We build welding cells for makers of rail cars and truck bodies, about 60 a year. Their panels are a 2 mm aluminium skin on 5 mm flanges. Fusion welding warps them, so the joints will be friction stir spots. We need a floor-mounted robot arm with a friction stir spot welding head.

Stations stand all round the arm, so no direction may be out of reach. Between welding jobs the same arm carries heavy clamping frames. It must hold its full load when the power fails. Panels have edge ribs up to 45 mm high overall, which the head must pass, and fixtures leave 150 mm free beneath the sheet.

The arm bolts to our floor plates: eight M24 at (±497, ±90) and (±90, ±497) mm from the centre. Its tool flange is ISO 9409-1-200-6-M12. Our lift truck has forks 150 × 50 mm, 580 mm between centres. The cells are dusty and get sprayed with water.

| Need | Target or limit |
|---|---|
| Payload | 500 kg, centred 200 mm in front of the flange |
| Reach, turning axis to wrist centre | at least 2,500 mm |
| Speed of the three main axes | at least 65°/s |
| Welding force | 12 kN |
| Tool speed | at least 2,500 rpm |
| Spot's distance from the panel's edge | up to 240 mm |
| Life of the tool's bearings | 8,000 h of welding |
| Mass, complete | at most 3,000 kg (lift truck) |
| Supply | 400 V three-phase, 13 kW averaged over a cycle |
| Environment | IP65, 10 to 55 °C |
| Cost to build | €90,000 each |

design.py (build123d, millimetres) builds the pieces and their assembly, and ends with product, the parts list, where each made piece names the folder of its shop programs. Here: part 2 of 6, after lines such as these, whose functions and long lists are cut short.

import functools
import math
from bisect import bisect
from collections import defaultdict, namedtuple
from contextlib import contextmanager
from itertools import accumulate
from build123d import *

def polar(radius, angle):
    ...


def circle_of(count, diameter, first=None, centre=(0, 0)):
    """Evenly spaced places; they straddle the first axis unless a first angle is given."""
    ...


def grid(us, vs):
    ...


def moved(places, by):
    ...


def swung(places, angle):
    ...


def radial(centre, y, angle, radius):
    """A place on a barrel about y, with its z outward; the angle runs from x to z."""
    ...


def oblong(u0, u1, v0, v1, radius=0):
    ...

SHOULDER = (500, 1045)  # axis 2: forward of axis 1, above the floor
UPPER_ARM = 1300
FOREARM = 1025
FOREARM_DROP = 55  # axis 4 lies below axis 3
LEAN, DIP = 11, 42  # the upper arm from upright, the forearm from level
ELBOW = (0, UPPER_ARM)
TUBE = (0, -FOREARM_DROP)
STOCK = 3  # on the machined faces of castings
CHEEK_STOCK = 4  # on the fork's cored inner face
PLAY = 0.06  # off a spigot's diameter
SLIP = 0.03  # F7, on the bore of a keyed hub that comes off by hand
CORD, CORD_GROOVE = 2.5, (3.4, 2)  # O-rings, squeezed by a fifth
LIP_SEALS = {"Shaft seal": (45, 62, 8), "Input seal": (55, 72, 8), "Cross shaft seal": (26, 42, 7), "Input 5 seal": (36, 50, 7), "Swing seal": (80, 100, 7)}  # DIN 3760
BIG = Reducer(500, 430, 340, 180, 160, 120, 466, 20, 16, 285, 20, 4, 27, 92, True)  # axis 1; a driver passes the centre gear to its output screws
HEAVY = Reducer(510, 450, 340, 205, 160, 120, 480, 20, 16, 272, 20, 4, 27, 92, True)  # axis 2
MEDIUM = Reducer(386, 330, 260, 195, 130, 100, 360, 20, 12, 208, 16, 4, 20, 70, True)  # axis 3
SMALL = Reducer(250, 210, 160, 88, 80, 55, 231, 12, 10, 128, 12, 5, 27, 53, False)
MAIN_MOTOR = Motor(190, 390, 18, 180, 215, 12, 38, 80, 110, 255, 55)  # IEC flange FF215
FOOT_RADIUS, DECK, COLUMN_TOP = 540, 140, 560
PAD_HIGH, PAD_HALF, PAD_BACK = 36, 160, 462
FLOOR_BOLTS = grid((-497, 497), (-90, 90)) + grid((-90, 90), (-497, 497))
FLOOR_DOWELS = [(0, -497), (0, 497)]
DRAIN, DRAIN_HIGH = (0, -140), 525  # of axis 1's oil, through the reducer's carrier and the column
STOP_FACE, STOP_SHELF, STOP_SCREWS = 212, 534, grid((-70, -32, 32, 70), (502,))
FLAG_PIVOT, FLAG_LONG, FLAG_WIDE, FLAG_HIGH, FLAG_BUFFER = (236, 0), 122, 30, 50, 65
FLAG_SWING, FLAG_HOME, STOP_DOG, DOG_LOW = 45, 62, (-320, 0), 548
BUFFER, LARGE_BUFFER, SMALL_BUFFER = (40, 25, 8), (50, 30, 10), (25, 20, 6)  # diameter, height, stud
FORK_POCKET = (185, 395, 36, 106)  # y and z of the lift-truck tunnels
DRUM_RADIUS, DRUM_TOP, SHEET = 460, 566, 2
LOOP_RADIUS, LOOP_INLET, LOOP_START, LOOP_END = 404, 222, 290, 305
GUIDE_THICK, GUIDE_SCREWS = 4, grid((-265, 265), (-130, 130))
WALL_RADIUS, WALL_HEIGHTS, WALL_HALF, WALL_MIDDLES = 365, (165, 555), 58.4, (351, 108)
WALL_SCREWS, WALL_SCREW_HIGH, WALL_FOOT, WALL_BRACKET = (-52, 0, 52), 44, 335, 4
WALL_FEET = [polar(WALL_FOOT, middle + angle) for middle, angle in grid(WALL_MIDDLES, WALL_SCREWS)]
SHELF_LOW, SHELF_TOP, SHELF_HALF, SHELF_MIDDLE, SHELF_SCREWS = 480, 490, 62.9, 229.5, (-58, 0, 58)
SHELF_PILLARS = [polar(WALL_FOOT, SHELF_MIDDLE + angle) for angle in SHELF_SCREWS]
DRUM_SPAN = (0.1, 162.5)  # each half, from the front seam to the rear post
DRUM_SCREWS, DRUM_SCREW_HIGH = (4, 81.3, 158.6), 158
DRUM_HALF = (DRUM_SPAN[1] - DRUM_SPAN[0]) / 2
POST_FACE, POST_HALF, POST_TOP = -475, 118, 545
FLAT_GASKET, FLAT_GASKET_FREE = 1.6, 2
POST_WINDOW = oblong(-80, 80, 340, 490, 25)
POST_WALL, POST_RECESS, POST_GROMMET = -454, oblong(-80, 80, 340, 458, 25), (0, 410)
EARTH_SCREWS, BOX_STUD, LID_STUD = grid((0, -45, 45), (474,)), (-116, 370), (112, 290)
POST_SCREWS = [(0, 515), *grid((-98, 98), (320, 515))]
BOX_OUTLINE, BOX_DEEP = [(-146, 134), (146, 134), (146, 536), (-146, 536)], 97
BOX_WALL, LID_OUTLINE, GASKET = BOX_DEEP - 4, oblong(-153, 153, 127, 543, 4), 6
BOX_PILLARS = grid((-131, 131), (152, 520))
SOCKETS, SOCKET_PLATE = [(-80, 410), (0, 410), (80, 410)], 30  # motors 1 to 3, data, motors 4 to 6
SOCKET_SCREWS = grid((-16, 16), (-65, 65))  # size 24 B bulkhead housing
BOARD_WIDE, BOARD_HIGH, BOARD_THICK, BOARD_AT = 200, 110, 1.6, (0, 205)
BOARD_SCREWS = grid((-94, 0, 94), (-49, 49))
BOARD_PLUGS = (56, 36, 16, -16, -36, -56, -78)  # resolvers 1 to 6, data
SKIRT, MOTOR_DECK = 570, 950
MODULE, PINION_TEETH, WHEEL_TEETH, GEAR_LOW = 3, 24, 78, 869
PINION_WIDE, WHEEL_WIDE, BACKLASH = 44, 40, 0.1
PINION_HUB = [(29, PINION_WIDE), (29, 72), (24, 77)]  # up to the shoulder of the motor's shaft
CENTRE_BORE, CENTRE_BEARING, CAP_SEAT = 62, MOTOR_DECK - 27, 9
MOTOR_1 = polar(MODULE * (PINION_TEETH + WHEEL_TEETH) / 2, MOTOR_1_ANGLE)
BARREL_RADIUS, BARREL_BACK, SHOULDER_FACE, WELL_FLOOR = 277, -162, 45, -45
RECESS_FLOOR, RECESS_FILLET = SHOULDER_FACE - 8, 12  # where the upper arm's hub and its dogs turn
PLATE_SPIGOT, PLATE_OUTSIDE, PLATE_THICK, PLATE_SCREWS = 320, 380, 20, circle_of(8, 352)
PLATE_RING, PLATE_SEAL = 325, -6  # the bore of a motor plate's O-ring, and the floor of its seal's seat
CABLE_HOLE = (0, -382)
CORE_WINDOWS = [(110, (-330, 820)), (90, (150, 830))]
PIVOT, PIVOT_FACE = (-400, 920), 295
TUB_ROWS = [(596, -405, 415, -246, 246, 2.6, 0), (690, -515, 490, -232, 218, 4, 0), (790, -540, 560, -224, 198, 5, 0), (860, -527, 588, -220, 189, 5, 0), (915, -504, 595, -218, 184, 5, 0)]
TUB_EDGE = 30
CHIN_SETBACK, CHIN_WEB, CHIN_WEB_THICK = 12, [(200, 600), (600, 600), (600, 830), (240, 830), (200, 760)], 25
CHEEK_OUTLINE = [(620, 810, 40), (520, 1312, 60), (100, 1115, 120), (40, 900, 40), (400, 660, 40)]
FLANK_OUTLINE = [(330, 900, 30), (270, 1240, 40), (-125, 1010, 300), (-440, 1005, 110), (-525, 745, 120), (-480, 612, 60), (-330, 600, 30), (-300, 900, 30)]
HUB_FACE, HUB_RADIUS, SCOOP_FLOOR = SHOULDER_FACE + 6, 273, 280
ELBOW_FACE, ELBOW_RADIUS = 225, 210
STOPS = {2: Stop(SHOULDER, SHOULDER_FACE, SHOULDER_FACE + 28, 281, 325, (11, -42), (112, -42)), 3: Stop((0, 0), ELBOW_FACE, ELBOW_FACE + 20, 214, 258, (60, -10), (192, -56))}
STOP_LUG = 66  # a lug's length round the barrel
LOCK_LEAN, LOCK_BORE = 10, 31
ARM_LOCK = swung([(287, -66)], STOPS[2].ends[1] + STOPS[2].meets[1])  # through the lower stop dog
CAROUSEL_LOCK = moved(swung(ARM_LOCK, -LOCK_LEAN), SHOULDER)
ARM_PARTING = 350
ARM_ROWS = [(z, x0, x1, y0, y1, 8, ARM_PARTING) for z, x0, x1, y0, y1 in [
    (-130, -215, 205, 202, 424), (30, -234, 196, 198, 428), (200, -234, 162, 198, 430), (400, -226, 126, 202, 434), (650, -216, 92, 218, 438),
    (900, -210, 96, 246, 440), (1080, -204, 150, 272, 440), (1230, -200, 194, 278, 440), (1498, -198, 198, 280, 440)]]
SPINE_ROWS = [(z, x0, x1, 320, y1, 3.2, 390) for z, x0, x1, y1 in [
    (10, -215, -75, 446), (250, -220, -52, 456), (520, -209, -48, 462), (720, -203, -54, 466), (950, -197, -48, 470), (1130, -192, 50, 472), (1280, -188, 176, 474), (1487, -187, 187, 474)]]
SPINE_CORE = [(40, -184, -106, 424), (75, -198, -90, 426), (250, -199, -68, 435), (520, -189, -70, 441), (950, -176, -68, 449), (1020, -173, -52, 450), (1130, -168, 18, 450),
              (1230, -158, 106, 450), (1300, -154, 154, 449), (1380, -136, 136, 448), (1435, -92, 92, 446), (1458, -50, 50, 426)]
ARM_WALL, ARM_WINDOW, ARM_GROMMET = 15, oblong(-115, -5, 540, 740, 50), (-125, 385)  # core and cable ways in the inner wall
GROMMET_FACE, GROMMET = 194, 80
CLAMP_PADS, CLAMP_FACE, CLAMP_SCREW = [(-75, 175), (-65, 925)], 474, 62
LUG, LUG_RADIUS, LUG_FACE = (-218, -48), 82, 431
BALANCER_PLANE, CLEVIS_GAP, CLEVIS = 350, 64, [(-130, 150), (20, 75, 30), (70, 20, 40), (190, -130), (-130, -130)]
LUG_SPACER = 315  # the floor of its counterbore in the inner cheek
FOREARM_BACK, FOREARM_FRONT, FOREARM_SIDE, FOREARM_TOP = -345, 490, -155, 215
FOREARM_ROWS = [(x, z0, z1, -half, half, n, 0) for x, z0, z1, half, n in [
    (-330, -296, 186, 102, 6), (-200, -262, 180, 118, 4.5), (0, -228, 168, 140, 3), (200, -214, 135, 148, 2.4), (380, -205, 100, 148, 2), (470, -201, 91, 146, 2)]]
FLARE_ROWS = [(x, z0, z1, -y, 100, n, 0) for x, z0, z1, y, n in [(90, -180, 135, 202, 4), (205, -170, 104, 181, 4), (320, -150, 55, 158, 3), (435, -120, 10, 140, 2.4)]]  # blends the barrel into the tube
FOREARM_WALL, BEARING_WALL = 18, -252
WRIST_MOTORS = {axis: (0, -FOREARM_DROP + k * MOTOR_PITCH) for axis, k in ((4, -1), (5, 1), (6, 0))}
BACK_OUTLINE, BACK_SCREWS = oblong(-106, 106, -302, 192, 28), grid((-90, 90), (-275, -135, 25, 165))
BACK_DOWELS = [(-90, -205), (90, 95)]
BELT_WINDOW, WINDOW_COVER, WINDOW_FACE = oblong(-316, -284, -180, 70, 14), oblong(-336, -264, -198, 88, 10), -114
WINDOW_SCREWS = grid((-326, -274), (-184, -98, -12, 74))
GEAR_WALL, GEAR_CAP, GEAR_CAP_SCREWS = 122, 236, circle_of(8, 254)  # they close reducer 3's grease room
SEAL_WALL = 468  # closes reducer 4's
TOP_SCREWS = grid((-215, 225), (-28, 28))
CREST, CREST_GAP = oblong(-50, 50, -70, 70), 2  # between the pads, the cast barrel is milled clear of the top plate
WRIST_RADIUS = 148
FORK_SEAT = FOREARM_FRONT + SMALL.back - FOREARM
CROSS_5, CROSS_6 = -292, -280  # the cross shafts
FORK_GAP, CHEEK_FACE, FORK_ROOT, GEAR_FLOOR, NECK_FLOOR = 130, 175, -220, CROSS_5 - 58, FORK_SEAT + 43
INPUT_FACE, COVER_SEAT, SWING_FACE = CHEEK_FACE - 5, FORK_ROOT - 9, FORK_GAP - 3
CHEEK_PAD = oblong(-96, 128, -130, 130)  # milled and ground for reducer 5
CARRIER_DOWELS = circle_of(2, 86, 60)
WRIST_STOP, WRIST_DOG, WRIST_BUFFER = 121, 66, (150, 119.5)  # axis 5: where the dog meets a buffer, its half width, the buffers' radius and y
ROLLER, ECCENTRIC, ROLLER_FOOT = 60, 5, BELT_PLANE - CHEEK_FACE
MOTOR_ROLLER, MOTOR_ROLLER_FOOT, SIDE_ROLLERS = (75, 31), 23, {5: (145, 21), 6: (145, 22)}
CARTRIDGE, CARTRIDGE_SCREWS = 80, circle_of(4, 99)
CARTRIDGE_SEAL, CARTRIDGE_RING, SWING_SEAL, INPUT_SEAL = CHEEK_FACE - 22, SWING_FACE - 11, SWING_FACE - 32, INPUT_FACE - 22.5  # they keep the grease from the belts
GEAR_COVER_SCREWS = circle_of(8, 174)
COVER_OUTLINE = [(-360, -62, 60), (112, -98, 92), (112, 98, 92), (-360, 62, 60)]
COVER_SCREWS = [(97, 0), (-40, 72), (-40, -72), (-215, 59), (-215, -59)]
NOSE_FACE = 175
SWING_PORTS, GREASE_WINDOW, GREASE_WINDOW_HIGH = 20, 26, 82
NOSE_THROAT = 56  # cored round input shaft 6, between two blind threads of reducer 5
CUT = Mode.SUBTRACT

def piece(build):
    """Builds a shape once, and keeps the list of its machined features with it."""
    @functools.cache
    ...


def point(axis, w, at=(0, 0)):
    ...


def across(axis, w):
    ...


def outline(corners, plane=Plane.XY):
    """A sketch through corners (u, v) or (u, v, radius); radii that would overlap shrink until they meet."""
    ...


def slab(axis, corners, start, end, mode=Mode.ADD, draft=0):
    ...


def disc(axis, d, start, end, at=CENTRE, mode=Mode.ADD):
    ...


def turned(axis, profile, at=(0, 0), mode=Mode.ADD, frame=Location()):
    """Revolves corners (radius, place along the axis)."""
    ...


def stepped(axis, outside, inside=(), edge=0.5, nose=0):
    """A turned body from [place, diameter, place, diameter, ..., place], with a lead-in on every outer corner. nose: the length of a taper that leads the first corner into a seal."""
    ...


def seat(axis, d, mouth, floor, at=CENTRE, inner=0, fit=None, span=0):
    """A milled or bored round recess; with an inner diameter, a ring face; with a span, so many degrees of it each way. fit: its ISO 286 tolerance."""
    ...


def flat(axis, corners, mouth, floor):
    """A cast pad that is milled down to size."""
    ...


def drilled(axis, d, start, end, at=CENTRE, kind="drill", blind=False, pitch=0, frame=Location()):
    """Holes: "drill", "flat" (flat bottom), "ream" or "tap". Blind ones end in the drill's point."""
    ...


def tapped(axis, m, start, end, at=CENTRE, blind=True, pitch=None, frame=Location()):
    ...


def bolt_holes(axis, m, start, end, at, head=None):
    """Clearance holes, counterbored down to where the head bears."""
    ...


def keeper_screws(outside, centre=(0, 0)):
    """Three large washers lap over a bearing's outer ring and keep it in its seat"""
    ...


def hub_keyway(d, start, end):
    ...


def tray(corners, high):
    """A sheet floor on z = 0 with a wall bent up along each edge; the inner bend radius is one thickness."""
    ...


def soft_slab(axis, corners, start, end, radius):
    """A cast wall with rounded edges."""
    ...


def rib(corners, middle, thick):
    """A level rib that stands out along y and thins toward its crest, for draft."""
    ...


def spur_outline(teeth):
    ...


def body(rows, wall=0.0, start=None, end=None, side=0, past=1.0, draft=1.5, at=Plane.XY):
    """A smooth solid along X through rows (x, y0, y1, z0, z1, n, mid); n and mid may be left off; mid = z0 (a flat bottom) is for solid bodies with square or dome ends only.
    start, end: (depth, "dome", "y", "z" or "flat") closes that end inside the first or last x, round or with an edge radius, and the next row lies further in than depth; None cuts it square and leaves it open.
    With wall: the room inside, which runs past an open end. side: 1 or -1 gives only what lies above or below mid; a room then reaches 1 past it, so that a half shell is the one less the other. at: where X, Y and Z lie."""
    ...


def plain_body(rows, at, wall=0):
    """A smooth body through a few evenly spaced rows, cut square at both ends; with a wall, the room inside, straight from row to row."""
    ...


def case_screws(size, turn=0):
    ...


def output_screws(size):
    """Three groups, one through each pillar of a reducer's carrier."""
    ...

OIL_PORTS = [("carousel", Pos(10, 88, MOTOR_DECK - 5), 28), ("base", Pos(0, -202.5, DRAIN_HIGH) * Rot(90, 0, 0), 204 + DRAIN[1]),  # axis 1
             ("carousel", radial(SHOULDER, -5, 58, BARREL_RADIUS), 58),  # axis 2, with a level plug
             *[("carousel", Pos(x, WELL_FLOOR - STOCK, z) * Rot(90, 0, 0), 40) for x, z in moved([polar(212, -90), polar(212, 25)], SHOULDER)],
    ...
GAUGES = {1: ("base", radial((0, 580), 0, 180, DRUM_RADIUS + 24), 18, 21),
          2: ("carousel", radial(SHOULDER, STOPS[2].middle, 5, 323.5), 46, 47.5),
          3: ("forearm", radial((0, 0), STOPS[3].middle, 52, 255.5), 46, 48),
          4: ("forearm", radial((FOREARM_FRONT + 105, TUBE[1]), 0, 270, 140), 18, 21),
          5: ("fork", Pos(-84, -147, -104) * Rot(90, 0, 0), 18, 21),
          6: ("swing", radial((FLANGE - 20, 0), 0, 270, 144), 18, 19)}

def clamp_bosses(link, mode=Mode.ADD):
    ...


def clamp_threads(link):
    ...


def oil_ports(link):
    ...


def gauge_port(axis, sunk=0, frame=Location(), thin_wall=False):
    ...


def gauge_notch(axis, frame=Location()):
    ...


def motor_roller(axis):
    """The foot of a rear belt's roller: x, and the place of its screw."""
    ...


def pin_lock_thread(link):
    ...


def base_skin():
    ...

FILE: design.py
@piece
def base_room():
    y0, y1, z0, z1 = FORK_POCKET
    with BuildPart() as room:
        turned("z", [(0, -20), (508, -20), (507, 26, 20), (453, 116, 20), (232, 116, 20), (226, -10), (204, -10), (182, COLUMN_TOP - 66, 25), (80, COLUMN_TOP - 66, 10), (80, COLUMN_TOP + 20), (0, COLUMN_TOP + 20)])
        for hand in (-1, 1):
            slab("z", oblong(hand * 440, hand * 560, -PAD_HALF - 24, PAD_HALF + 24, 36), -30, DECK, CUT)
            slab("z", oblong(-PAD_HALF - 24, PAD_HALF + 24, hand * 440, hand * 560, 36), -30, DECK, CUT)
        for hand in (-1, 1):
            slab("x", oblong(hand * (y0 - 12), hand * (y1 + 12), z0 - 12, 130, 28), -520, 520, CUT)
            slab("x", oblong(hand * y0, hand * y1, z0, z1, 18), -520, 520)
        disc("z", 44, 290, COLUMN_TOP, [polar(195, LOOP_INLET)], CUT)  # backs the clamp's thread
        slab("x", POST_RECESS, -500, POST_WALL)
        disc("x", GROMMET - 2 * STOCK, -500, -410, [POST_GROMMET])
    return room.part


@piece
def make_base():
    with BuildPart() as base:
        add(base_skin())
        add(base_room(), mode=CUT)
        seat("z", 2 * FOOT_RADIUS + 56, -STOCK - 1, 0, inner=870)
        seat("z", 480, -STOCK - 1, 0, inner=370)
        seat("z", BIG.carrier, COLUMN_TOP + 12, COLUMN_TOP, inner=140, fit="H7")
        seat("z", 2 * DRUM_RADIUS + 36, 177, DECK, inner=2 * (DRUM_RADIUS - SHEET), span=DRUM_SPAN[1])
        flat("x", oblong(-135, 135, 100, POST_TOP + 5), POST_FACE - 13, POST_FACE + FLAT_GASKET)
        drilled("z", 48, PAD_HIGH + 1, PAD_HIGH - 2, FLOOR_BOLTS[2:], "flat")
        for x, y in FLOOR_BOLTS[:2]:  # under the post, faced from the side
            flat("x", oblong(y - 34, y + 34, PAD_HIGH - 2, PAD_HIGH + 30, 10), -FOOT_RADIUS - 3, x + 24)
        bolt_holes("z", 24, 0, PAD_HIGH + 1, FLOOR_BOLTS)
        drilled("z", 20, 0, PAD_HIGH + 1, FLOOR_DOWELS, "ream")
        flat("x", oblong(-106, 106, STOP_SHELF - 76, STOP_SHELF + 12), STOP_FACE + 6, STOP_FACE)
        tapped("x", 16, STOP_FACE, STOP_FACE - 32, STOP_SCREWS)
        drilled("z", 8, COLUMN_TOP, DRAIN_HIGH - 6, [DRAIN], blind=True)
        oil_ports("base")
        gauge_port(1, STOCK + 1, thin_wall=True)
        tapped("z", BIG.out_screw, COLUMN_TOP, COLUMN_TOP - 44, output_screws(BIG))
        seat("x", GROMMET, POST_WALL - 1, -438, [POST_GROMMET], inner=36)
        tapped("x", 8, POST_FACE + FLAT_GASKET, POST_FACE + 19, POST_SCREWS + EARTH_SCREWS)
        tapped("z", 6, DECK, DECK - 24, GUIDE_SCREWS, blind=False)
        tapped("z", 10, DECK, DECK - 14.5, WALL_FEET + SHELF_PILLARS)
        clamp_threads("base")
        for angle in DRUM_SCREWS:
            for hand in (-1, 1):
                tapped("x", 6, DRUM_RADIUS - SHEET, 436, [(0, DRUM_SCREW_HIGH)], blind=False, frame=Rot(0, 0, hand * angle))
    return base.part


def stop_rib(stop):
    """The rib round a joint's barrel, which swells at each end into a lug that reaches over the seam."""
    with BuildSketch(across("y", stop.face + STOCK)) as rib:
        SlotArc(Edge.make_circle(stop.inner - 10, Plane((*stop.centre, 0)), stop.ends[1], stop.ends[0]), 40)
    extrude(rib.sketch, 42, dir=(0, -1, 0))
    for hand, end in zip((1, -1), stop.ends):
        back = end - hand * math.degrees(2 * STOP_LUG / (stop.inner + stop.outer))
        sections = [(end, stop.outer, stop.middle + 21, 10), (back, stop.outer, stop.middle + 21, 10), (back - 14 * hand, stop.inner + 8, stop.face - 2, 3)]
        loft([outline([(stop.inner, stop.face - 30), (outer, stop.face - 30, 2 * radius), (outer, top, radius), (stop.inner, top)],
                      Plane(point("y", 0, stop.centre), point("y", 0, polar(1, angle)), point("y", 0, polar(1, angle + 90)))) for angle, outer, top, radius in sections], ruled=True)


def stop_buffers(stop):
    return [radial(stop.centre, stop.middle, end, (stop.inner + stop.outer) / 2) * Rot(0, -90 * hand, 0) for hand, end in zip((1, -1), stop.ends)]


def stop_dog(stop, hand, *back):
    """The face that meets a buffer, and the corners behind it."""
    corners = [(stop.inner - 30, BUFFER[1]), (stop.outer - 3, BUFFER[1], 2), *back]
    return swung([(u, hand * v, *r) for u, v, *r in corners], stop.ends[hand < 0] + stop.meets[hand < 0])


def wrist_buffers():
    return [Rot(0, -hand * WRIST_STOP, 0) * Pos(*WRIST_BUFFER, hand * (WRIST_DOG + SMALL_BUFFER[1])) * Rot(90 + 90 * hand, 0, 0) for hand in (1, -1)]


def flag_buffers():
    return [Pos(*FLAG_PIVOT, STOP_SHELF + FLAG_HIGH / 2 + 1) * Rot(0, 0, hand * FLAG_SWING) * Pos(FLAG_BUFFER, hand * (FLAG_WIDE / 2 + LARGE_BUFFER[1])) * Rot(90 * hand, 0, 0) for hand in (1, -1)]


def buffer_thread(size, place):
    tapped("z", size[2], 0, -2 * size[2] - 2, frame=place)


@piece
def carousel_skin():
    with BuildPart() as skin:
        add(plain_body(TUB_ROWS, Plane.ZX))
        z, x0, x1, y0, y1, *form = TUB_ROWS[-1]
        edge = [(TUB_EDGE - across_edge, rise) for across_edge, rise in (polar(TUB_EDGE, angle) for angle in (0, 27, 54, 81))]
        add(plain_body([(z + rise, x0 + back, x1 - back, y0 + back, y1 - back, *form) for back, rise in edge], Plane.ZX))
        add(soft_slab("y", FLANK_OUTLINE, 150, 191, 16))
        add(rib([(-440, 130), (-170, 254, 80), (0, 254), (0, 130)], 711, 22))  # ledge along the flank
        turned("y", [(0, RECESS_FLOOR), (326, RECESS_FLOOR, RECESS_FILLET), (335, 300), (0, 300)], SHOULDER, CUT)
        turned("z", [(0, SKIRT - STOCK), (DRUM_RADIUS + 3, SKIRT - STOCK), (DRUM_RADIUS + 3, 593, 4), (DRUM_RADIUS - 11, 594), (DRUM_RADIUS - 13, 602, 5), (282, 616, 25), (270, 736, 35), (160, 900), (0, 900)])
        add(soft_slab("y", CHEEK_OUTLINE, BARREL_BACK + 12, SHOULDER_FACE - 14, 35))
        turned("y", [(0, BARREL_BACK), (BARREL_RADIUS - 5, BARREL_BACK, 14), (BARREL_RADIUS, 0), (BARREL_RADIUS - 1.5, SHOULDER_FACE + STOCK), (0, SHOULDER_FACE + STOCK)], SHOULDER)
        slab("y", moved(swung(oblong(BARREL_RADIUS - 12, BARREL_RADIUS + 13, -22, 22, 8), 68), SHOULDER), 0, SHOULDER_FACE - 2, draft=3)  # pad at the seam
        turned("x", [(0, 0), (22, 0, 20), (22, 250, 20), (0, 250)], frame=Plane((180, 170, 835), (-18, 8, -13), (13, 0, -18)).location)  # ridge from the hub down the dome
        stop_rib(STOPS[2])
        turned("y", [(0, 160), (78, 160), (62, PIVOT_FACE + STOCK), (0, PIVOT_FACE + STOCK)], PIVOT)
        slab("z", oblong(MOTOR_1[0] - 102, 48, MOTOR_1[1] - 102, 48, 20), MOTOR_DECK - 25, MOTOR_DECK + STOCK)
        clamp_bosses("carousel")
    return skin.part


@piece
def carousel_room():
    case = COLUMN_TOP + BIG.back
    with BuildPart() as room:
        rows = [(629, -445, 440, -240, 236, 3, 0), *TUB_ROWS[1:4], (930, -492, 586, -212, 178, 5, 0)]
        add(plain_body([(z, x0, x1 - CHIN_SETBACK, *form) for z, x0, x1, *form in rows], Plane.ZX, 14))
        slab("y", CHIN_WEB, RECESS_FLOOR - CHIN_WEB_THICK, RECESS_FLOOR, CUT)
        slab("y", [(90, 900), (330, 900), (330, 1190), (125, 1095, 60)], -122, 12)
        turned("z", [(0, 600), (273, 600), (273, 745), (256, 762), (160, 762), (148, 774), (148, MOTOR_DECK - 10, 8), (0, MOTOR_DECK - 10)], mode=CUT)
        disc("z", 134, 836, 1000, [MOTOR_1], CUT)
        disc("z", 250, MOTOR_DECK - 38, 1000, [MOTOR_1], CUT)
        turned("y", [(0, -300), (272, -300), (272, 20), (343, 20), (343, 300), (0, 300)], SHOULDER, CUT)
        disc("y", 130, 160, 300, [PIVOT], CUT)
        disc("z", 80, 600, 665, [STOP_DOG], CUT)
        disc("y", 64, -24, 20, CAROUSEL_LOCK, CUT)  # backs the locking pin
        disc("y", 60 - 2 * STOCK, PIVOT_FACE - 89, 320, [PIVOT])
        for d, at in CORE_WINDOWS:
            disc("y", d, -300, -160, [at])
        turned("z", [(0, 550), (430, 550), (428, 582), (425, 585), (266, 598), (255, 620), (255, case - STOCK), (BIG.body / 2 - STOCK, case - STOCK), (BIG.body / 2 - STOCK, case + 26),
                     (140, case + 26), (134, case + 32), (132, MOTOR_DECK - 34), (129, MOTOR_DECK - 31), (34, MOTOR_DECK - 31), (24, MOTOR_DECK - 21), (24, 980), (0, 980)])  # the cone leads the bearing in
        disc("z", 104, 850, 980, [MOTOR_1])
        slab("z", moved(oblong(-65, 65, -40, 50, 38), CABLE_HOLE), 560, 630)
        turned("y", [(0, -270), (258, -270), (254, WELL_FLOOR - STOCK, 25), (PLATE_SPIGOT / 2 - STOCK, WELL_FLOOR - STOCK), (PLATE_SPIGOT / 2 - STOCK, -11),
                     (HEAVY.body / 2 - STOCK, -11), (HEAVY.body / 2 - STOCK, 80), (0, 80)], SHOULDER)
        clamp_bosses("carousel", CUT)
    return room.part


@piece
def make_carousel():
    case = COLUMN_TOP + BIG.back
    with BuildPart() as carousel:
        add(carousel_skin())
        add(carousel_room(), mode=CUT)
        seat("z", 2 * DRUM_RADIUS + 24, SKIRT - STOCK - 1, SKIRT, inner=840)
        seat("z", BIG.flange + 6, case - STOCK - 1, case, inner=400)
        seat("z", BIG.body, case, case + 23, inner=380, fit="H7")
        tapped("z", BIG.screw, case, case + 24, case_screws(BIG))
        flat("z", oblong(MOTOR_1[0] - 104, 50, MOTOR_1[1] - 104, 50), MOTOR_DECK + STOCK + 1, MOTOR_DECK)
        seat("z", MAIN_MOTOR.spigot, MOTOR_DECK, MOTOR_DECK - 5, [MOTOR_1], inner=90, fit="H7")
        seat("z", CENTRE_BORE + SLIP, MOTOR_DECK, MOTOR_DECK - 30, fit="H7")
        tapped("z", MAIN_MOTOR.screw, MOTOR_DECK, MOTOR_DECK - 19, circle_of(4, MAIN_MOTOR.circle, centre=MOTOR_1))  # blind: the oil room lies under them
        seat("y", 2 * BARREL_RADIUS + 2, SHOULDER_FACE + STOCK + 1, SHOULDER_FACE, [SHOULDER], inner=420)
        seat("y", HEAVY.body, SHOULDER_FACE, SHOULDER_FACE - 47, [SHOULDER], inner=400, fit="H7")
        tapped("y", HEAVY.screw, SHOULDER_FACE, SHOULDER_FACE - 24, moved(case_screws(HEAVY, -LEAN), SHOULDER))
        for place in stop_buffers(STOPS[2]):
            buffer_thread(BUFFER, place)
        seat("y", PLATE_OUTSIDE + 6, WELL_FLOOR - STOCK - 1, WELL_FLOOR, [SHOULDER], inner=300)
        seat("y", PLATE_SPIGOT, WELL_FLOOR, WELL_FLOOR + 8, [SHOULDER], inner=270, fit="H7")
        tapped("y", 10, WELL_FLOOR, WELL_FLOOR + 19, moved(PLATE_SCREWS, SHOULDER))
        seat("y", 140, PIVOT_FACE + STOCK + 1, PIVOT_FACE, [PIVOT])
        seat("y", 60, PIVOT_FACE, PIVOT_FACE - 92, [PIVOT], fit="H7")
        pin_lock_thread("carousel")
        drilled("z", 39.95, SKIRT + 20, DOG_LOW + 100, [STOP_DOG], "bore")  # 40 S7
        drilled("y", LOCK_BORE, RECESS_FLOOR + 1, -12, CAROUSEL_LOCK, "flat")
        oil_ports("carousel")
        gauge_port(2)
        gauge_notch(1)
        clamp_threads("carousel")
    return carousel.part


@piece
def upper_arm_skin():
    with BuildPart() as skin:
        add(body(ARM_ROWS, end=(198, "z"), at=Plane.ZX))
        add(body(SPINE_ROWS, start=(70, "z"), end=(187, "z"), at=Plane.ZX))
        turned("y", [(0, HUB_FACE - STOCK), (HUB_RADIUS - 2, HUB_FACE - STOCK), (HUB_RADIUS + 3, 260, 150), (HUB_RADIUS - 22, 335, 40), (0, 348)])
        slab("x", [(SCOOP_FLOOR, -400), (SCOOP_FLOOR, -150, 190), (470, 0), (470, -400)], -350, 350, CUT)  # the scoop that the balancer's rod sweeps
        turned("y", [(0, 262), (LUG_RADIUS - 3, 262, 14), (LUG_RADIUS, ARM_PARTING), (LUG_RADIUS - 3, LUG_FACE + STOCK, 12), (0, LUG_FACE + STOCK)], LUG)
        add(soft_slab("y", [(LUG[0] - 82, LUG[1] - 5, 25), (-205, 300, 25), (-140, 300, 25), (-140, LUG[1] + 20, 25)], 268, LUG_FACE - 10, 20))
        add(soft_slab("y", moved([(30, -72, 12), (98, 0, 70), (190, 22, 12), (190, 60, 12), (0, 60, 12)], LUG), BALANCER_PLANE + CLEVIS_GAP / 2 + 2, 425, 8))  # blends the lug into the scoop's edge
        turned("y", [(0, ELBOW_FACE + 6 - STOCK), (ELBOW_RADIUS - 3, ELBOW_FACE + 6 - STOCK), (ELBOW_RADIUS, ARM_PARTING), (ELBOW_RADIUS - 4, 424, 45), (0, 430)], ELBOW)
        for hand in (1, -1):
            slab("y", stop_dog(STOPS[2], hand, (311, 85, 30), polar(HUB_RADIUS - 4, 44), polar(HUB_RADIUS - 24, 44)), HUB_FACE + 2, HUB_FACE + 49)
        slab("y", moved(stop_dog(STOPS[3], 1) + stop_dog(STOPS[3], -1)[::-1], ELBOW), ELBOW_FACE + 8, 300)
        slab("y", swung(oblong(HUB_RADIUS - 8, HUB_RADIUS + 3, -14, 14, 3), 5), HUB_FACE + 2, HUB_FACE + 42)  # carries the zero notch
        turned("y", [(0, GROMMET_FACE - STOCK), (56, GROMMET_FACE - STOCK), (66, 230), (0, 230)], ARM_GROMMET)
        for x, z in CLAMP_PADS:
            slab("y", oblong(x - 84, x + 84, z - 30, z + 30, 18), 415, CLAMP_FACE + STOCK, draft=8)
        clamp_bosses("upper arm")
    return skin.part


@piece
def upper_arm_room():
    low, high = SHOULDER_FACE + HEAVY.back, ELBOW_FACE + MEDIUM.back
    with BuildPart() as room:
        rows = [(-35, -200, 180, 222, 404), *ARM_ROWS[1:-1], (UPPER_ARM, *ARM_ROWS[-1][1:])]
        loft([outline(oblong(x0 + ARM_WALL, x1 - ARM_WALL, y0 + ARM_WALL, y1 - ARM_WALL, 42), Plane.XY.offset(z)) for z, x0, x1, y0, y1, *_ in rows], ruled=True)
        turned("y", [(0, 330), (178, 330), (178, 400), (156, 422), (0, 422)], ELBOW)
        loft([outline([(x0, 380), (x1, 380), (x1, crest - 24), (x1 - 30, crest), (x0 + 30, crest), (x0, crest - 24)], Plane.XY.offset(z)) for z, x0, x1, crest in SPINE_CORE], ruled=True)
        turned("y", [(0, 0), (275, 0), (275, low + 14), (181, low + 14), (179, low + 62), (0, low + 62)], mode=CUT)
        add(soft_slab("x", [(low + 64, 30, 16), (low + 64, -158, 16), (372, -58, 16), (372, 30, 16)], -90, 178, 10))  # behind the scoop
        turned("y", [(0, 200), (208, 200), (208, high + 8), (134, high + 8), (128, high + 46), (0, high + 46)], ELBOW, CUT)
        with BuildSketch(across("y", 150)) as pocket:
            for first, last in ((-195, -135), (-110, -55), (-30, 25)):
                SlotArc(Edge.make_circle(211, Plane.XY, first, last), 66)
        extrude(pocket.sketch, SCOOP_FLOOR - ARM_WALL - 150, dir=(0, 1, 0))
        slab("y", ARM_WINDOW, 150, 300)
        disc("y", GROMMET - 2 * STOCK, 150, 300, [ARM_GROMMET])
        clamp_bosses("upper arm", CUT)
        for size, floor, face, at in ((HEAVY, low, HUB_FACE, (0, 0)), (MEDIUM, high, ELBOW_FACE, ELBOW)):
            turned("y", [(0, face - 20), (size.flange / 2 + 6, face - 20), (size.flange / 2 + 4, floor - 8, 20), (size.carrier / 2 - STOCK, floor - 8),
                         (size.carrier / 2 - STOCK, floor - STOCK), (0.32 * size.carrier, floor - STOCK), (0.31 * size.carrier, floor + 0.2 * size.carrier), (0, floor + 0.2 * size.carrier)], at)
        slab("y", moved(CLEVIS, LUG), BALANCER_PLANE - CLEVIS_GAP / 2, BALANCER_PLANE + CLEVIS_GAP / 2)
    return room.part


@piece
def make_upper_arm():
    with BuildPart() as arm:
        add(upper_arm_skin())
        add(upper_arm_room(), mode=CUT)
        for size, face, radius, deep, at in ((HEAVY, SHOULDER_FACE, HUB_RADIUS, 44, (0, 0)), (MEDIUM, ELBOW_FACE, ELBOW_RADIUS, 30, ELBOW)):
            floor = face + size.back
            seat("y", 2 * radius + 16, face + 5 - STOCK, face + 6, [at], inner=size.flange - 10)
            seat("y", size.carrier, floor - 9, floor, [at], inner=0.5 * size.carrier, fit="H7")
            tapped("y", size.out_screw, floor, floor + deep, moved(output_screws(size), at))
        seat("y", 104, LUG_FACE + 12, LUG_FACE - 8, [LUG])
        drilled("y", 40, LUG_FACE - 8, 281, [LUG], "bore")
        drilled("y", 48, LUG_FACE - 8, LUG_SPACER, [LUG], "bore")
        drilled("y", LOCK_BORE, HUB_FACE + 1, HUB_FACE + 50, ARM_LOCK, "flat")
        gauge_notch(2, Pos(-SHOULDER[0], 0, -SHOULDER[1]))
        gauge_notch(3, Pos(0, 0, UPPER_ARM))
        pin_lock_thread("upper arm")
        for x, z in CLAMP_PADS:
            flat("y", oblong(x - 83, x + 83, z - 28, z + 28), CLAMP_FACE + STOCK + 1, CLAMP_FACE)
            tapped("y", 8, CLAMP_FACE, CLAMP_FACE - 15, grid((x - CLAMP_SCREW, x + CLAMP_SCREW), (z,)))
        seat("y", 120, GROMMET_FACE - STOCK - 1, GROMMET_FACE, [ARM_GROMMET], inner=60)
        seat("y", GROMMET, GROMMET_FACE, 232, [ARM_GROMMET], inner=36)
        clamp_threads("upper arm")
    return arm.part


@piece
def forearm_skin():
    with BuildPart() as skin:
        add(body(FOREARM_ROWS, at=Plane.XZ))
        turned("x", [(0, 400), (WRIST_RADIUS - 8, 400), (WRIST_RADIUS + 1, 450), (WRIST_RADIUS + 1, FOREARM_FRONT + STOCK), (0, FOREARM_FRONT + STOCK)], TUBE)
        slab("x", BACK_OUTLINE, FOREARM_BACK - STOCK, FOREARM_BACK + 32)
        turned("y", [(0, FOREARM_SIDE - STOCK), (ELBOW_RADIUS - 8, FOREARM_SIDE - STOCK, 6), (ELBOW_RADIUS + 4.5, 0), (ELBOW_RADIUS - 1, ELBOW_FACE + STOCK), (0, ELBOW_FACE + STOCK)])
        stop_rib(STOPS[3])
        add(plain_body(FLARE_ROWS, Plane.XZ))
        slab("y", oblong(296, 384, -90, -58, 16), 130, 165, draft=8)  # oval pad
        add(rib([(-160, 85), (-160, 160), (-200, 156, 30), (-325, 100), (-325, 85)], 78, 22))  # from the barrel to the motors' flange
        for x in {x for x, _ in TOP_SCREWS}:
            slab("z", oblong(x - 34, x + 34, -62, 62, 24), 70, FOREARM_TOP + STOCK, draft=5)
        slab("y", WINDOW_COVER, WINDOW_FACE - STOCK, -90, draft=-3)
        clamp_bosses("forearm")
    return skin.part

@piece
def forearm_room():
    with BuildPart() as room:
        add(body([(-240, -258, 182, -113, 113, 4.5, 0), *FOREARM_ROWS[2:]], FOREARM_WALL, start=(35, "flat"), end=(40, "flat"), at=Plane.XZ))
        clamp_bosses("forearm", CUT)
        disc("y", 2 * ELBOW_RADIUS - 24, FOREARM_SIDE, FOREARM_SIDE + 50, mode=CUT)
        disc("y", 2 * ELBOW_RADIUS - 24, GEAR_WALL - STOCK, ELBOW_FACE, mode=CUT)
        turned("y", [(0, FOREARM_SIDE - 20), (PLATE_SPIGOT / 2 - STOCK, FOREARM_SIDE - 20), (PLATE_SPIGOT / 2 - STOCK, FOREARM_SIDE + 32), (182, FOREARM_SIDE + 32, 15), (188, 0),
                     (188, GEAR_WALL - STOCK, 15), (GEAR_CAP / 2 - STOCK, GEAR_WALL - STOCK), (GEAR_CAP / 2 - STOCK, GEAR_WALL + 24), (180, GEAR_WALL + 24, 10), (180, 180, 10),
                     (MEDIUM.body / 2 - STOCK, 180), (MEDIUM.body / 2 - STOCK, ELBOW_FACE + 20), (0, ELBOW_FACE + 20)])
        disc("x", 2 * WRIST_RADIUS, SEAL_WALL - 24, FOREARM_FRONT, [TUBE], CUT)
        disc("x", 62 - 2 * STOCK, 400, FOREARM_FRONT, [TUBE])
        disc("x", SMALL.body - 2 * STOCK, SEAL_WALL, FOREARM_FRONT + 20, [TUBE])
        slab("x", oblong(-72, 72, -262, 160, 30), FOREARM_BACK - 20, BEARING_WALL)
        slab("y", BELT_WINDOW, WINDOW_FACE - 20, -60)
        foot, at = motor_roller(4)
        disc("x", 44, foot - STOCK, BEARING_WALL, [at], CUT)
        disc("x", 66, BEARING_WALL - 10, -200, [TUBE])
    return room.part


@piece
def make_forearm():
    with BuildPart() as forearm:
        add(forearm_skin())
        add(forearm_room(), mode=CUT)
        seat("y", 2 * ELBOW_RADIUS + 2, ELBOW_FACE + STOCK + 1, ELBOW_FACE, inner=300)
        seat("y", MEDIUM.body, ELBOW_FACE, ELBOW_FACE - 47, inner=280, fit="H7")
        tapped("y", MEDIUM.screw, ELBOW_FACE, ELBOW_FACE - 29, case_screws(MEDIUM, DIP - LEAN))
        for place in stop_buffers(STOPS[3]):
            buffer_thread(BUFFER, place)
        seat("y", GEAR_CAP, GEAR_WALL + 25, GEAR_WALL - STOCK - 1, inner=190, fit="H7")
        seat("y", GEAR_CAP + 34, GEAR_WALL - STOCK - 1, GEAR_WALL, inner=220)
        tapped("y", 6, GEAR_WALL, GEAR_WALL + 13, GEAR_CAP_SCREWS)
        seat("x", 62, SEAL_WALL + 1, SEAL_WALL - 10, [TUBE], fit="H7")
        seat("y", 2 * ELBOW_RADIUS + 10, FOREARM_SIDE - STOCK - 1, FOREARM_SIDE, inner=300)
        seat("y", PLATE_SPIGOT, FOREARM_SIDE, FOREARM_SIDE + 8, inner=270, fit="H7")
        tapped("y", 10, FOREARM_SIDE, FOREARM_SIDE + 19, PLATE_SCREWS)
        seat("x", 2 * WRIST_RADIUS + 16, FOREARM_FRONT + STOCK + 1, FOREARM_FRONT, [TUBE], inner=190)
        seat("x", SMALL.body, FOREARM_FRONT, FOREARM_FRONT - 18, [TUBE], inner=160, fit="H7")
        tapped("x", SMALL.screw, FOREARM_FRONT, FOREARM_FRONT - 24, moved(case_screws(SMALL), TUBE))
        flat("x", oblong(-110, 110, -306, 196), FOREARM_BACK - STOCK - 1, FOREARM_BACK)
        tapped("x", 10, FOREARM_BACK, FOREARM_BACK + 19, BACK_SCREWS)
        drilled("x", 8, FOREARM_BACK, FOREARM_BACK + 14, BACK_DOWELS, "ream", blind=True)
        for outside, wide, at in ((75, 16, TUBE), (47, 14, WRIST_MOTORS[4]), (47, 14, WRIST_MOTORS[5])):
            seat("x", outside + 34, BEARING_WALL - 1, BEARING_WALL + 2, [at])
            seat("x", outside, BEARING_WALL + 2, BEARING_WALL + 2 + wide, [at], fit="K7")
            tapped("x", 6, BEARING_WALL + 2, BEARING_WALL + 18, keeper_screws(outside, at))
        foot, at = motor_roller(4)
        seat("x", 50, foot - STOCK - 1, foot, [at])
        tapped("x", 10, foot, foot + 21, [at])
        flat("y", oblong(-342, -260, -204, 94), WINDOW_FACE - STOCK - 1, WINDOW_FACE)
        tapped("y", 6, WINDOW_FACE, WINDOW_FACE + 14, WINDOW_SCREWS)
        seat("x", 38, BEARING_WALL + 16, BEARING_WALL + 22, [WRIST_MOTORS[4], WRIST_MOTORS[5]])
        for x in sorted({x for x, _ in TOP_SCREWS}):
            flat("z", oblong(x - 26, x + 26, -54, 54), FOREARM_TOP + STOCK + 1, FOREARM_TOP)
        flat("z", CREST, FOREARM_TOP + STOCK + 1, FOREARM_TOP - CREST_GAP)
        tapped("z", 10, FOREARM_TOP, FOREARM_TOP - 23, TOP_SCREWS)
        oil_ports("forearm")
        gauge_port(3)
        clamp_threads("forearm")
    return forearm.part


# rows: x, y from, y to, z from, z to, fullness, parting
FORK_ROWS = [(-356, -140, 140, -120, 120, 2.3, 0), (-310, -178, 178, -130, 130, 2.8, 0), (-230, -192, 192, -131, 131, 3.6, 0), (-130, -196, 196, -128, 128, 5, 0),
             (-40, -198, 198, -126, 126, 6, 0), (126, -198, 198, -126, 126, 6, 0)]


@piece
def fork_skin():
    with BuildPart() as skin:
        add(body(FORK_ROWS, end=(126, "y")))
        turned("x", [(112, -357), (160, -351), (160, -357)], mode=CUT)  # draft on the shoulder
        for hand in (-1, 1):
            slab("y", oblong(-400, 200, -200, 200), hand * (CHEEK_FACE - 6), hand * 260, CUT)
            slab("y", [(-290, hand * 140), (-130, hand * 92, 300), (160, hand * 112), (160, hand * 160), (-290, hand * 160)], 60, 260, CUT)
            slab("y", COVER_OUTLINE, hand * 100, hand * (CHEEK_FACE + STOCK))
            slab("y", oblong(-90, 40, -92, 92, 6), hand * 140, hand * (CHEEK_FACE + STOCK))  # flats for the vise
        turned("x", [(0, FORK_SEAT - 6), (119, FORK_SEAT - 6), (119, -412), (121, -408), (121, -358, 8), (112, -330), (0, -330)])
    return skin.part


@piece
def fork_room():
    with BuildPart() as room:
        add(soft_slab("x", oblong(-144, 144, -104, 104, 80), -316, COVER_SEAT - 21, 14))
        turned("x", [(0, NECK_FLOOR), (98, NECK_FLOOR, 10), (98, -300), (0, -300)])
        turned("x", [(0, NECK_FLOOR - 5), (44, NECK_FLOOR - 5), (39, GEAR_FLOOR, 3), (0, GEAR_FLOOR)], mode=CUT)
        for hand, x in ((-1, CROSS_5), (1, CROSS_6)):
            turned("y", [(0, hand * 80), (52, hand * 80, 4), (62, hand * 150), (0, hand * 150)], (x, 0), CUT)
        slab("z", [(FORK_ROOT + STOCK, -FORK_GAP - 4, 30), (-100, -FORK_GAP - 4), (-84, CHEEK_STOCK - FORK_GAP), (200, CHEEK_STOCK - FORK_GAP), (200, FORK_GAP + 4), (FORK_ROOT + STOCK, FORK_GAP + 4, 30)], -160, 160)
        abutment = swung(grid((125, 172), (WRIST_DOG + SMALL_BUFFER[1],)), WRIST_STOP) + [(FORK_ROOT - 5, 105), (FORK_ROOT - 5, 30)]
        for hand in (-1, 1):
            slab("y", [(x, hand * z) for x, z in abutment], 104, FORK_GAP + 10, CUT)
        turned("x", [(0, FORK_SEAT - 30), (23, FORK_SEAT - 30), (23, -300), (77, -300), (77, FORK_ROOT + 20), (0, FORK_ROOT + 20)])
        disc("y", CARTRIDGE - 2 * STOCK, -200, -50, [(CROSS_5, 0)])
        disc("y", CARTRIDGE - 2 * STOCK, 50, 200, [(CROSS_6, 0), (0, 0)])
        disc("y", 40, -200, -100)
        with Locations(*[Rot(0, 90 - angle, 0) * Pos(0, 0, 260) for angle in (-WRIST_STOP - 3, WRIST_STOP + 3)]):  # where the flange ring swings
            Cylinder(132, 170)
        Box(1000, 420, 300, mode=Mode.INTERSECT)
    return room.part


@piece
def make_fork():
    with BuildPart() as fork:
        add(fork_skin())
        add(fork_room(), mode=CUT)
        slab("y", CHEEK_PAD, -FORK_GAP, CHEEK_STOCK + 1 - FORK_GAP, CUT)
        seat("x", 256, FORK_SEAT - 7, FORK_SEAT - 5, inner=140)
        seat("x", SMALL.carrier, FORK_SEAT - 7, FORK_SEAT, fit="H7")
        seat("x", 65, FORK_SEAT, FORK_SEAT + 4)
        seat("x", 55, FORK_SEAT, GEAR_FLOOR - 6, fit="K7")
        drilled("x", 20, NECK_FLOOR + 1, NECK_FLOOR - STOCK, output_screws(SMALL), "flat")
        bolt_holes("x", SMALL.out_screw, FORK_SEAT, NECK_FLOOR, output_screws(SMALL))
        drilled("x", 12, FORK_SEAT, FORK_SEAT + 13, CARRIER_DOWELS[:1], "ream", blind=True)
        seat("x", 194, FORK_ROOT + STOCK + 1, COVER_SEAT, inner=140)
        seat("x", 160, COVER_SEAT, COVER_SEAT - 5, inner=115, fit="H7")
        tapped("x", 6, COVER_SEAT, COVER_SEAT - 12, GEAR_COVER_SCREWS)
        for hand in (-1, 1):
            flat("y", oblong(-365, 117, -100, 100), hand * (CHEEK_FACE + STOCK + 1), hand * CHEEK_FACE)
            tapped("y", 6, hand * CHEEK_FACE, hand * (CHEEK_FACE - 13), COVER_SCREWS)
        for hand, x, end in ((-1, CROSS_5, 62), (1, CROSS_6, 62), (1, 0, FORK_GAP)):
            seat("y", 118, hand * CHEEK_FACE, hand * (CHEEK_FACE - 14), [(x, 0)])
            seat("y", CARTRIDGE, hand * (CHEEK_FACE - 14), hand * end, [(x, 0)], fit="H7")
            tapped("y", 8, hand * (CHEEK_FACE - 14), hand * (CHEEK_FACE - 31), moved(CARTRIDGE_SCREWS, (x, 0)))
        seat("y", 102, -CHEEK_FACE, -INPUT_FACE)
        seat("y", 55, -INPUT_FACE, 13 - INPUT_FACE, fit="K7")
        seat("y", LIP_SEALS["Input 5 seal"][1], 13 - INPUT_FACE, CHEEK_STOCK + 1 - FORK_GAP, fit="H7")
        tapped("y", 6, -INPUT_FACE, 16 - INPUT_FACE, keeper_screws(55))
        bolt_holes("y", SMALL.out_screw, -CHEEK_FACE, CHEEK_STOCK - FORK_GAP, output_screws(SMALL), head=-FORK_GAP - 30)
        drilled("y", 12, -INPUT_FACE, CHEEK_STOCK - FORK_GAP, CARRIER_DOWELS, "ream")
        for hand, (along, aside) in zip((-1, 1), SIDE_ROLLERS.values()):
            tapped("y", 10, hand * CHEEK_FACE, hand * (CHEEK_FACE - 21), [(-along - ECCENTRIC, hand * aside)])
        for place in wrist_buffers():
            buffer_thread(SMALL_BUFFER, place)
        oil_ports("fork")
        gauge_port(5, 28, thin_wall=True)
        gauge_notch(4, Pos(-FOREARM, 0, FOREARM_DROP))
    return fork.part


@piece
def side_cover_skin():
    with BuildPart() as skin:
        slab("z", COVER_OUTLINE, -STOCK, 50, draft=3)
        fillet(skin.edges().group_by(Axis.Z)[-1], 28)
    return skin.part


@piece
def side_cover_room():
    with BuildPart() as room:
        slab("z", [(-353, -56, 54), (105, -91, 85), (105, 91, 85), (-353, 56, 54)], -10, 44, draft=3)
        fillet(room.edges().group_by(Axis.Z)[-1], 21)
        disc("z", 22, -10, 48, COVER_SCREWS, CUT)
    return room.part


@piece
def make_side_cover():
    with BuildPart() as cover:
        add(side_cover_skin())
        add(side_cover_room(), mode=CUT)
        flat("z", oblong(-365, 117, -100, 100), -STOCK - 1, 0)
        drilled("z", 12, 51, 20, COVER_SCREWS, "flat")
        bolt_holes("z", 6, 0, 20, COVER_SCREWS)
    return cover.part


@piece
def swing_housing_skin():
    with BuildPart() as skin:
        turned("y", [(0, -FORK_GAP + 4), (136, -FORK_GAP + 4, 4), (139, 0), (133, 100, 50), (84, SWING_FACE + STOCK), (0, SWING_FACE + STOCK)])
        turned("x", [(0, 20), (104, 20), (125, 110, 100), (125, NOSE_FACE + STOCK), (0, NOSE_FACE + STOCK)])
        slab("y", [(60, -30, 10), (125, -WRIST_DOG, 6), (172, -WRIST_DOG, 4), (172, WRIST_DOG, 4), (125, WRIST_DOG, 6), (60, 30, 10)], SWING_FACE + STOCK, 80, draft=-1.5)  # stop dog
        x, _, z = GAUGES[5][1].position
        turned("y", [(0, -FORK_GAP + 4), (8, -FORK_GAP + 4), (11, 0), (0, 0)], (x, z))  # carries the zero notch
    return skin.part


@piece
def swing_housing_room():
    case = SMALL.back - FORK_GAP
    with BuildPart() as room:
        turned("x", [(62, 40), (92, 40), (SMALL.body / 2 - 6, 156), (57, 156)])
        turned("y", [(0, -150), (140, -150), (140, case + 30), (118, case + 42), (118, 150), (0, 150)], mode=CUT)
        turned("y", [(0, -150), (128, -150), (128, case - STOCK), (SMALL.body / 2 - STOCK, case - STOCK), (SMALL.body / 2 - STOCK, 90, 40), (46, 90), (46, 150), (0, 150)])
        turned("x", [(0, 60), (NOSE_THROAT / 2, 60), (NOSE_THROAT / 2, 116), (34, 122), (34, 144), (SMALL.body / 2 - STOCK, 150, 4), (SMALL.body / 2 - STOCK, 200), (0, 200)])
        disc("x", GREASE_WINDOW, 30, 100, grid((SWING_PORTS,), (-GREASE_WINDOW_HIGH, GREASE_WINDOW_HIGH)))
    return room.part


@piece
def make_swing_housing():
    case = SMALL.back - FORK_GAP
    with BuildPart() as housing:
        add(swing_housing_skin())
        add(swing_housing_room(), mode=CUT)
        seat("y", SMALL.flange + 3, case - STOCK - 1, case, inner=190)
        seat("y", SMALL.body, case, case + 17, inner=160, fit="H7")
        tapped("y", SMALL.screw, case, case + 23, case_screws(SMALL))
        seat("y", 190, SWING_FACE + STOCK + 1, SWING_FACE, inner=80)
        seat("y", 125, SWING_FACE, SWING_FACE - 22, inner=76, fit="K7")
        seat("y", 108, SWING_FACE - 22, SWING_FACE - 24, inner=60)
        seat("y", LIP_SEALS["Swing seal"][1], SWING_FACE - 24, SWING_SEAL, inner=56, fit="H7")
        tapped("y", 6, SWING_FACE, SWING_FACE - 16, keeper_screws(125))
        seat("x", 270, NOSE_FACE + STOCK + 1, NOSE_FACE, inner=190)
        seat("x", SMALL.body, NOSE_FACE, NOSE_FACE - 17, inner=160, fit="H7")
        seat("x", 122, 148, 141, inner=60)
        seat("x", 80, 141, 123, fit="K7")
        tapped("x", 6, 141, 125, keeper_screws(80))
        tapped("x", SMALL.screw, NOSE_FACE, NOSE_FACE - 23, case_screws(SMALL))
        *filler, floor = OIL_PORTS[-1][1].position
        seat("z", 44, floor + 8, floor, [tuple(filler)])  # the filler lies in a round recess
        oil_ports("swing")
        gauge_notch(5)
    return housing.part


# ================================================================ base and main axes
def rolled_sheet(radius, heights, half, holes, hole_high):
    with BuildPart() as sheet:
        revolve(outline(oblong(radius - SHEET, radius, *heights), Plane.XZ.rotated((0, 0, -half))), Axis.Z, 2 * half)
        for angle in holes:
            drilled("x", 8, radius + 1, radius - 5, [(0, hole_high)], frame=Rot(0, 0, angle))
    return sheet.part


@piece
def make_drum_cover():
    return rolled_sheet(DRUM_RADIUS, (DECK, DRUM_TOP), DRUM_HALF, [angle - DRUM_SCREWS[1] for angle in DRUM_SCREWS], DRUM_SCREW_HIGH)


@piece
def make_connector_box():
    with BuildPart() as box:
        tray(BOX_OUTLINE, BOX_WALL)
        slab("z", POST_WINDOW, 0, SHEET, CUT)
        bolt_holes("z", 8, 0, SHEET, POST_SCREWS)
        bolt_holes("z", 6, 0, SHEET, BOX_PILLARS)
        drilled("z", 6, 0, SHEET, [BOX_STUD])
        drilled("z", 7.1, 0, SHEET, moved(BOARD_SCREWS, BOARD_AT))
    return box.part


@piece
def make_connector_lid():
    with BuildPart() as lid:
        slab("z", LID_OUTLINE, 0, 3)
        for at in SOCKETS:
            slab("z", moved(oblong(-18, 18, -56, 56, 3), at), 0, 3, CUT)
            bolt_holes("z", 4, 0, 3, moved(SOCKET_SCREWS, at))
        bolt_holes("z", 6, 0, 3, BOX_PILLARS)
        drilled("z", 6, 0, 3, [LID_STUD])
    return lid.part


def socket_pattern(thick):
    slab("z", oblong(-135, 135, 326, 494, 8), 0, thick)
    for at in SOCKETS:
        slab("z", moved(oblong(-18, 18, -56, 56, 8), at), 0, thick, CUT)
        bolt_holes("z", 4, thick, 0, moved(SOCKET_SCREWS, at))


@piece
def make_socket_plate():
    with BuildPart() as plate:
        socket_pattern(SOCKET_PLATE)
    return plate.part


@piece
def make_post_gasket():
    with BuildPart() as gasket:
        slab("z", oblong(-112, 112, 304, 532, 8), 0, FLAT_GASKET_FREE)
        slab("z", POST_WINDOW, 0, FLAT_GASKET_FREE, CUT)
        bolt_holes("z", 8, 0, FLAT_GASKET_FREE, POST_SCREWS)
    return gasket.part


@piece
def make_socket_gasket():
    with BuildPart() as gasket:
        socket_pattern(FLAT_GASKET_FREE)
    return gasket.part


@piece
def make_stop_bracket():
    half, crush = FLAG_WIDE / 2, math.radians(FLAG_HOME - FLAG_SWING)
    knee = (half + LARGE_BUFFER[1] - half * math.cos(crush)) / math.sin(crush)  # where the buffer's seat meets the anvil
    face = moved(swung([(FLAG_BUFFER - 27, half + LARGE_BUFFER[1])], FLAG_SWING) + swung([(knee, half), (FLAG_LONG - 7, half)], FLAG_HOME), FLAG_PIVOT)
    side = [face[-1], (250, 134), (STOP_FACE, 134)]
    with BuildPart() as bracket:
        slab("z", side + [(x, -y) for x, y in side[::-1]], STOP_SHELF - 60, STOP_SHELF)
        for hand in (-1, 1):
            slab("z", [(x, hand * y) for x, y in [*face[:-1], *side, (STOP_FACE, 78)]], STOP_SHELF, STOP_SHELF + FLAG_HIGH + 2)
        bolt_holes("x", 16, face[-1][0], STOP_FACE, STOP_SCREWS, head=STOP_FACE + 32)
        tapped("z", 20, STOP_SHELF, STOP_SHELF - 31, [FLAG_PIVOT])
        for place in flag_buffers():
            buffer_thread(LARGE_BUFFER, place)
    return bracket.part


@piece
def make_stop_flag():
    half = FLAG_WIDE / 2
    with BuildPart() as flag:
        side = [(-19, 19, 19), (14, 19, 40), (34, half, 40), (FLAG_LONG, half, 3)]
        slab("z", side + [(x, -y, r) for x, y, r in side[::-1]], 0, FLAG_HIGH - 0.5)
        drilled("z", 25, FLAG_HIGH - 0.5, 0, kind="ream")
    return flag.part


@piece
def make_loop_guide():
    """The cable loop of axis 1 glides on it."""
    with BuildPart() as guide:
        disc("z", 856, 0, GUIDE_THICK)
        disc("z", 540, 0, GUIDE_THICK, mode=CUT)
        drilled("z", 9, 0, GUIDE_THICK, GUIDE_SCREWS)
        drilled("z", 12, 0, GUIDE_THICK, WALL_FEET + SHELF_PILLARS)
        drilled("z", 24, 0, GUIDE_THICK, [polar(LOOP_RADIUS, LOOP_START)])
    return guide.part


@piece
def make_loop_wall():
    """It keeps the cable loop off the column and the trailing stop."""
    return rolled_sheet(WALL_RADIUS, WALL_HEIGHTS, WALL_HALF, WALL_SCREWS, DECK + GUIDE_THICK + WALL_SCREW_HIGH)


@piece
def make_loop_rail():
    """It carries the wall on along the shelf."""
    return rolled_sheet(WALL_RADIUS, (SHELF_TOP, WALL_HEIGHTS[1]), SHELF_HALF, SHELF_SCREWS, SHELF_TOP + WALL_SCREW_HIGH)


@piece
def make_loop_shelf():
    """It carries the cable loop's upper leg where the bend never comes, above the incoming cables."""
    with BuildPart() as shelf:
        revolve(outline(oblong(318, 434, 0, SHELF_TOP - SHELF_LOW), Plane.XZ.rotated((0, 0, SHELF_MIDDLE - SHELF_HALF))), Axis.Z, 2 * SHELF_HALF)
        drilled("z", 12, 0, SHELF_TOP - SHELF_LOW, SHELF_PILLARS)
    return shelf.part


@piece
def make_resolver_board():
    with BuildPart() as board:
        slab("z", oblong(-BOARD_WIDE / 2, BOARD_WIDE / 2, -BOARD_HIGH / 2, BOARD_HIGH / 2), 0, BOARD_THICK)
        drilled("z", 4.3, 0, BOARD_THICK, BOARD_SCREWS)
        pegs = [x + u for x in BOARD_PLUGS[:6] for u in (-2.36, 2.36)] + [BOARD_PLUGS[6]]  # Micro-Fit 3.0
        drilled("z", 3, 0, BOARD_THICK, grid(pegs, (BOARD_HIGH / 2 - 4.6,)))
    return board.part


def spur_gear(teeth, bore, wide, hub=()):
    long = hub[-1][1] if hub else wide
    with BuildPart() as gear:
        extrude(spur_outline(teeth), wide, dir=(0, 0, 1))
        if hub:
            turned("z", [(0, wide), *hub, (0, long)])
        turned("z", [(0, 0), (bore / 2 + 0.5, 0), (bore / 2, 0.5), (bore / 2, long - 0.5), (bore / 2 + 0.5, long), (0, long)], mode=CUT)
        hub_keyway(round(bore), 0, long)
    return gear.part


@piece
def make_pinion():
    return spur_gear(PINION_TEETH, MAIN_MOTOR.shaft + SLIP, PINION_WIDE, PINION_HUB)


@piece
def make_centre_gear():
    return spur_gear(WHEEL_TEETH, MAIN_MOTOR.shaft, WHEEL_WIDE)


@piece
def make_motor_plate():
    with BuildPart() as plate:
        stepped("z", [-12, 240, -6, PLATE_SPIGOT - 2 * PLAY, 0, PLATE_OUTSIDE, PLATE_THICK], [-12, 62, PLATE_SEAL, LIP_SEALS["Input seal"][1], PLATE_THICK - 5, MAIN_MOTOR.spigot, PLATE_THICK], 1)
        seat("z", PLATE_RING + CORD + CORD_GROOVE[0], 0, CORD_GROOVE[1], inner=PLATE_RING + CORD - CORD_GROOVE[0])
        bolt_holes("z", 10, PLATE_THICK, 0, PLATE_SCREWS)
        tapped("z", MAIN_MOTOR.screw, PLATE_THICK, 0, circle_of(4, MAIN_MOTOR.circle))  # blind: oil stands behind them
    return plate.part


@piece
def make_gear_cap():
    """Goes in behind reducer 3 once its output screws are tight, and carries the seal of its input shaft."""
    with BuildPart() as cap:
        stepped("z", [-8, GEAR_CAP - 2 * PLAY, 0, GEAR_CAP + 32, 10], [-8, 62, 1, 72, 10], 1)
        bolt_holes("z", 6, 10, 0, GEAR_CAP_SCREWS)
    return cap.part
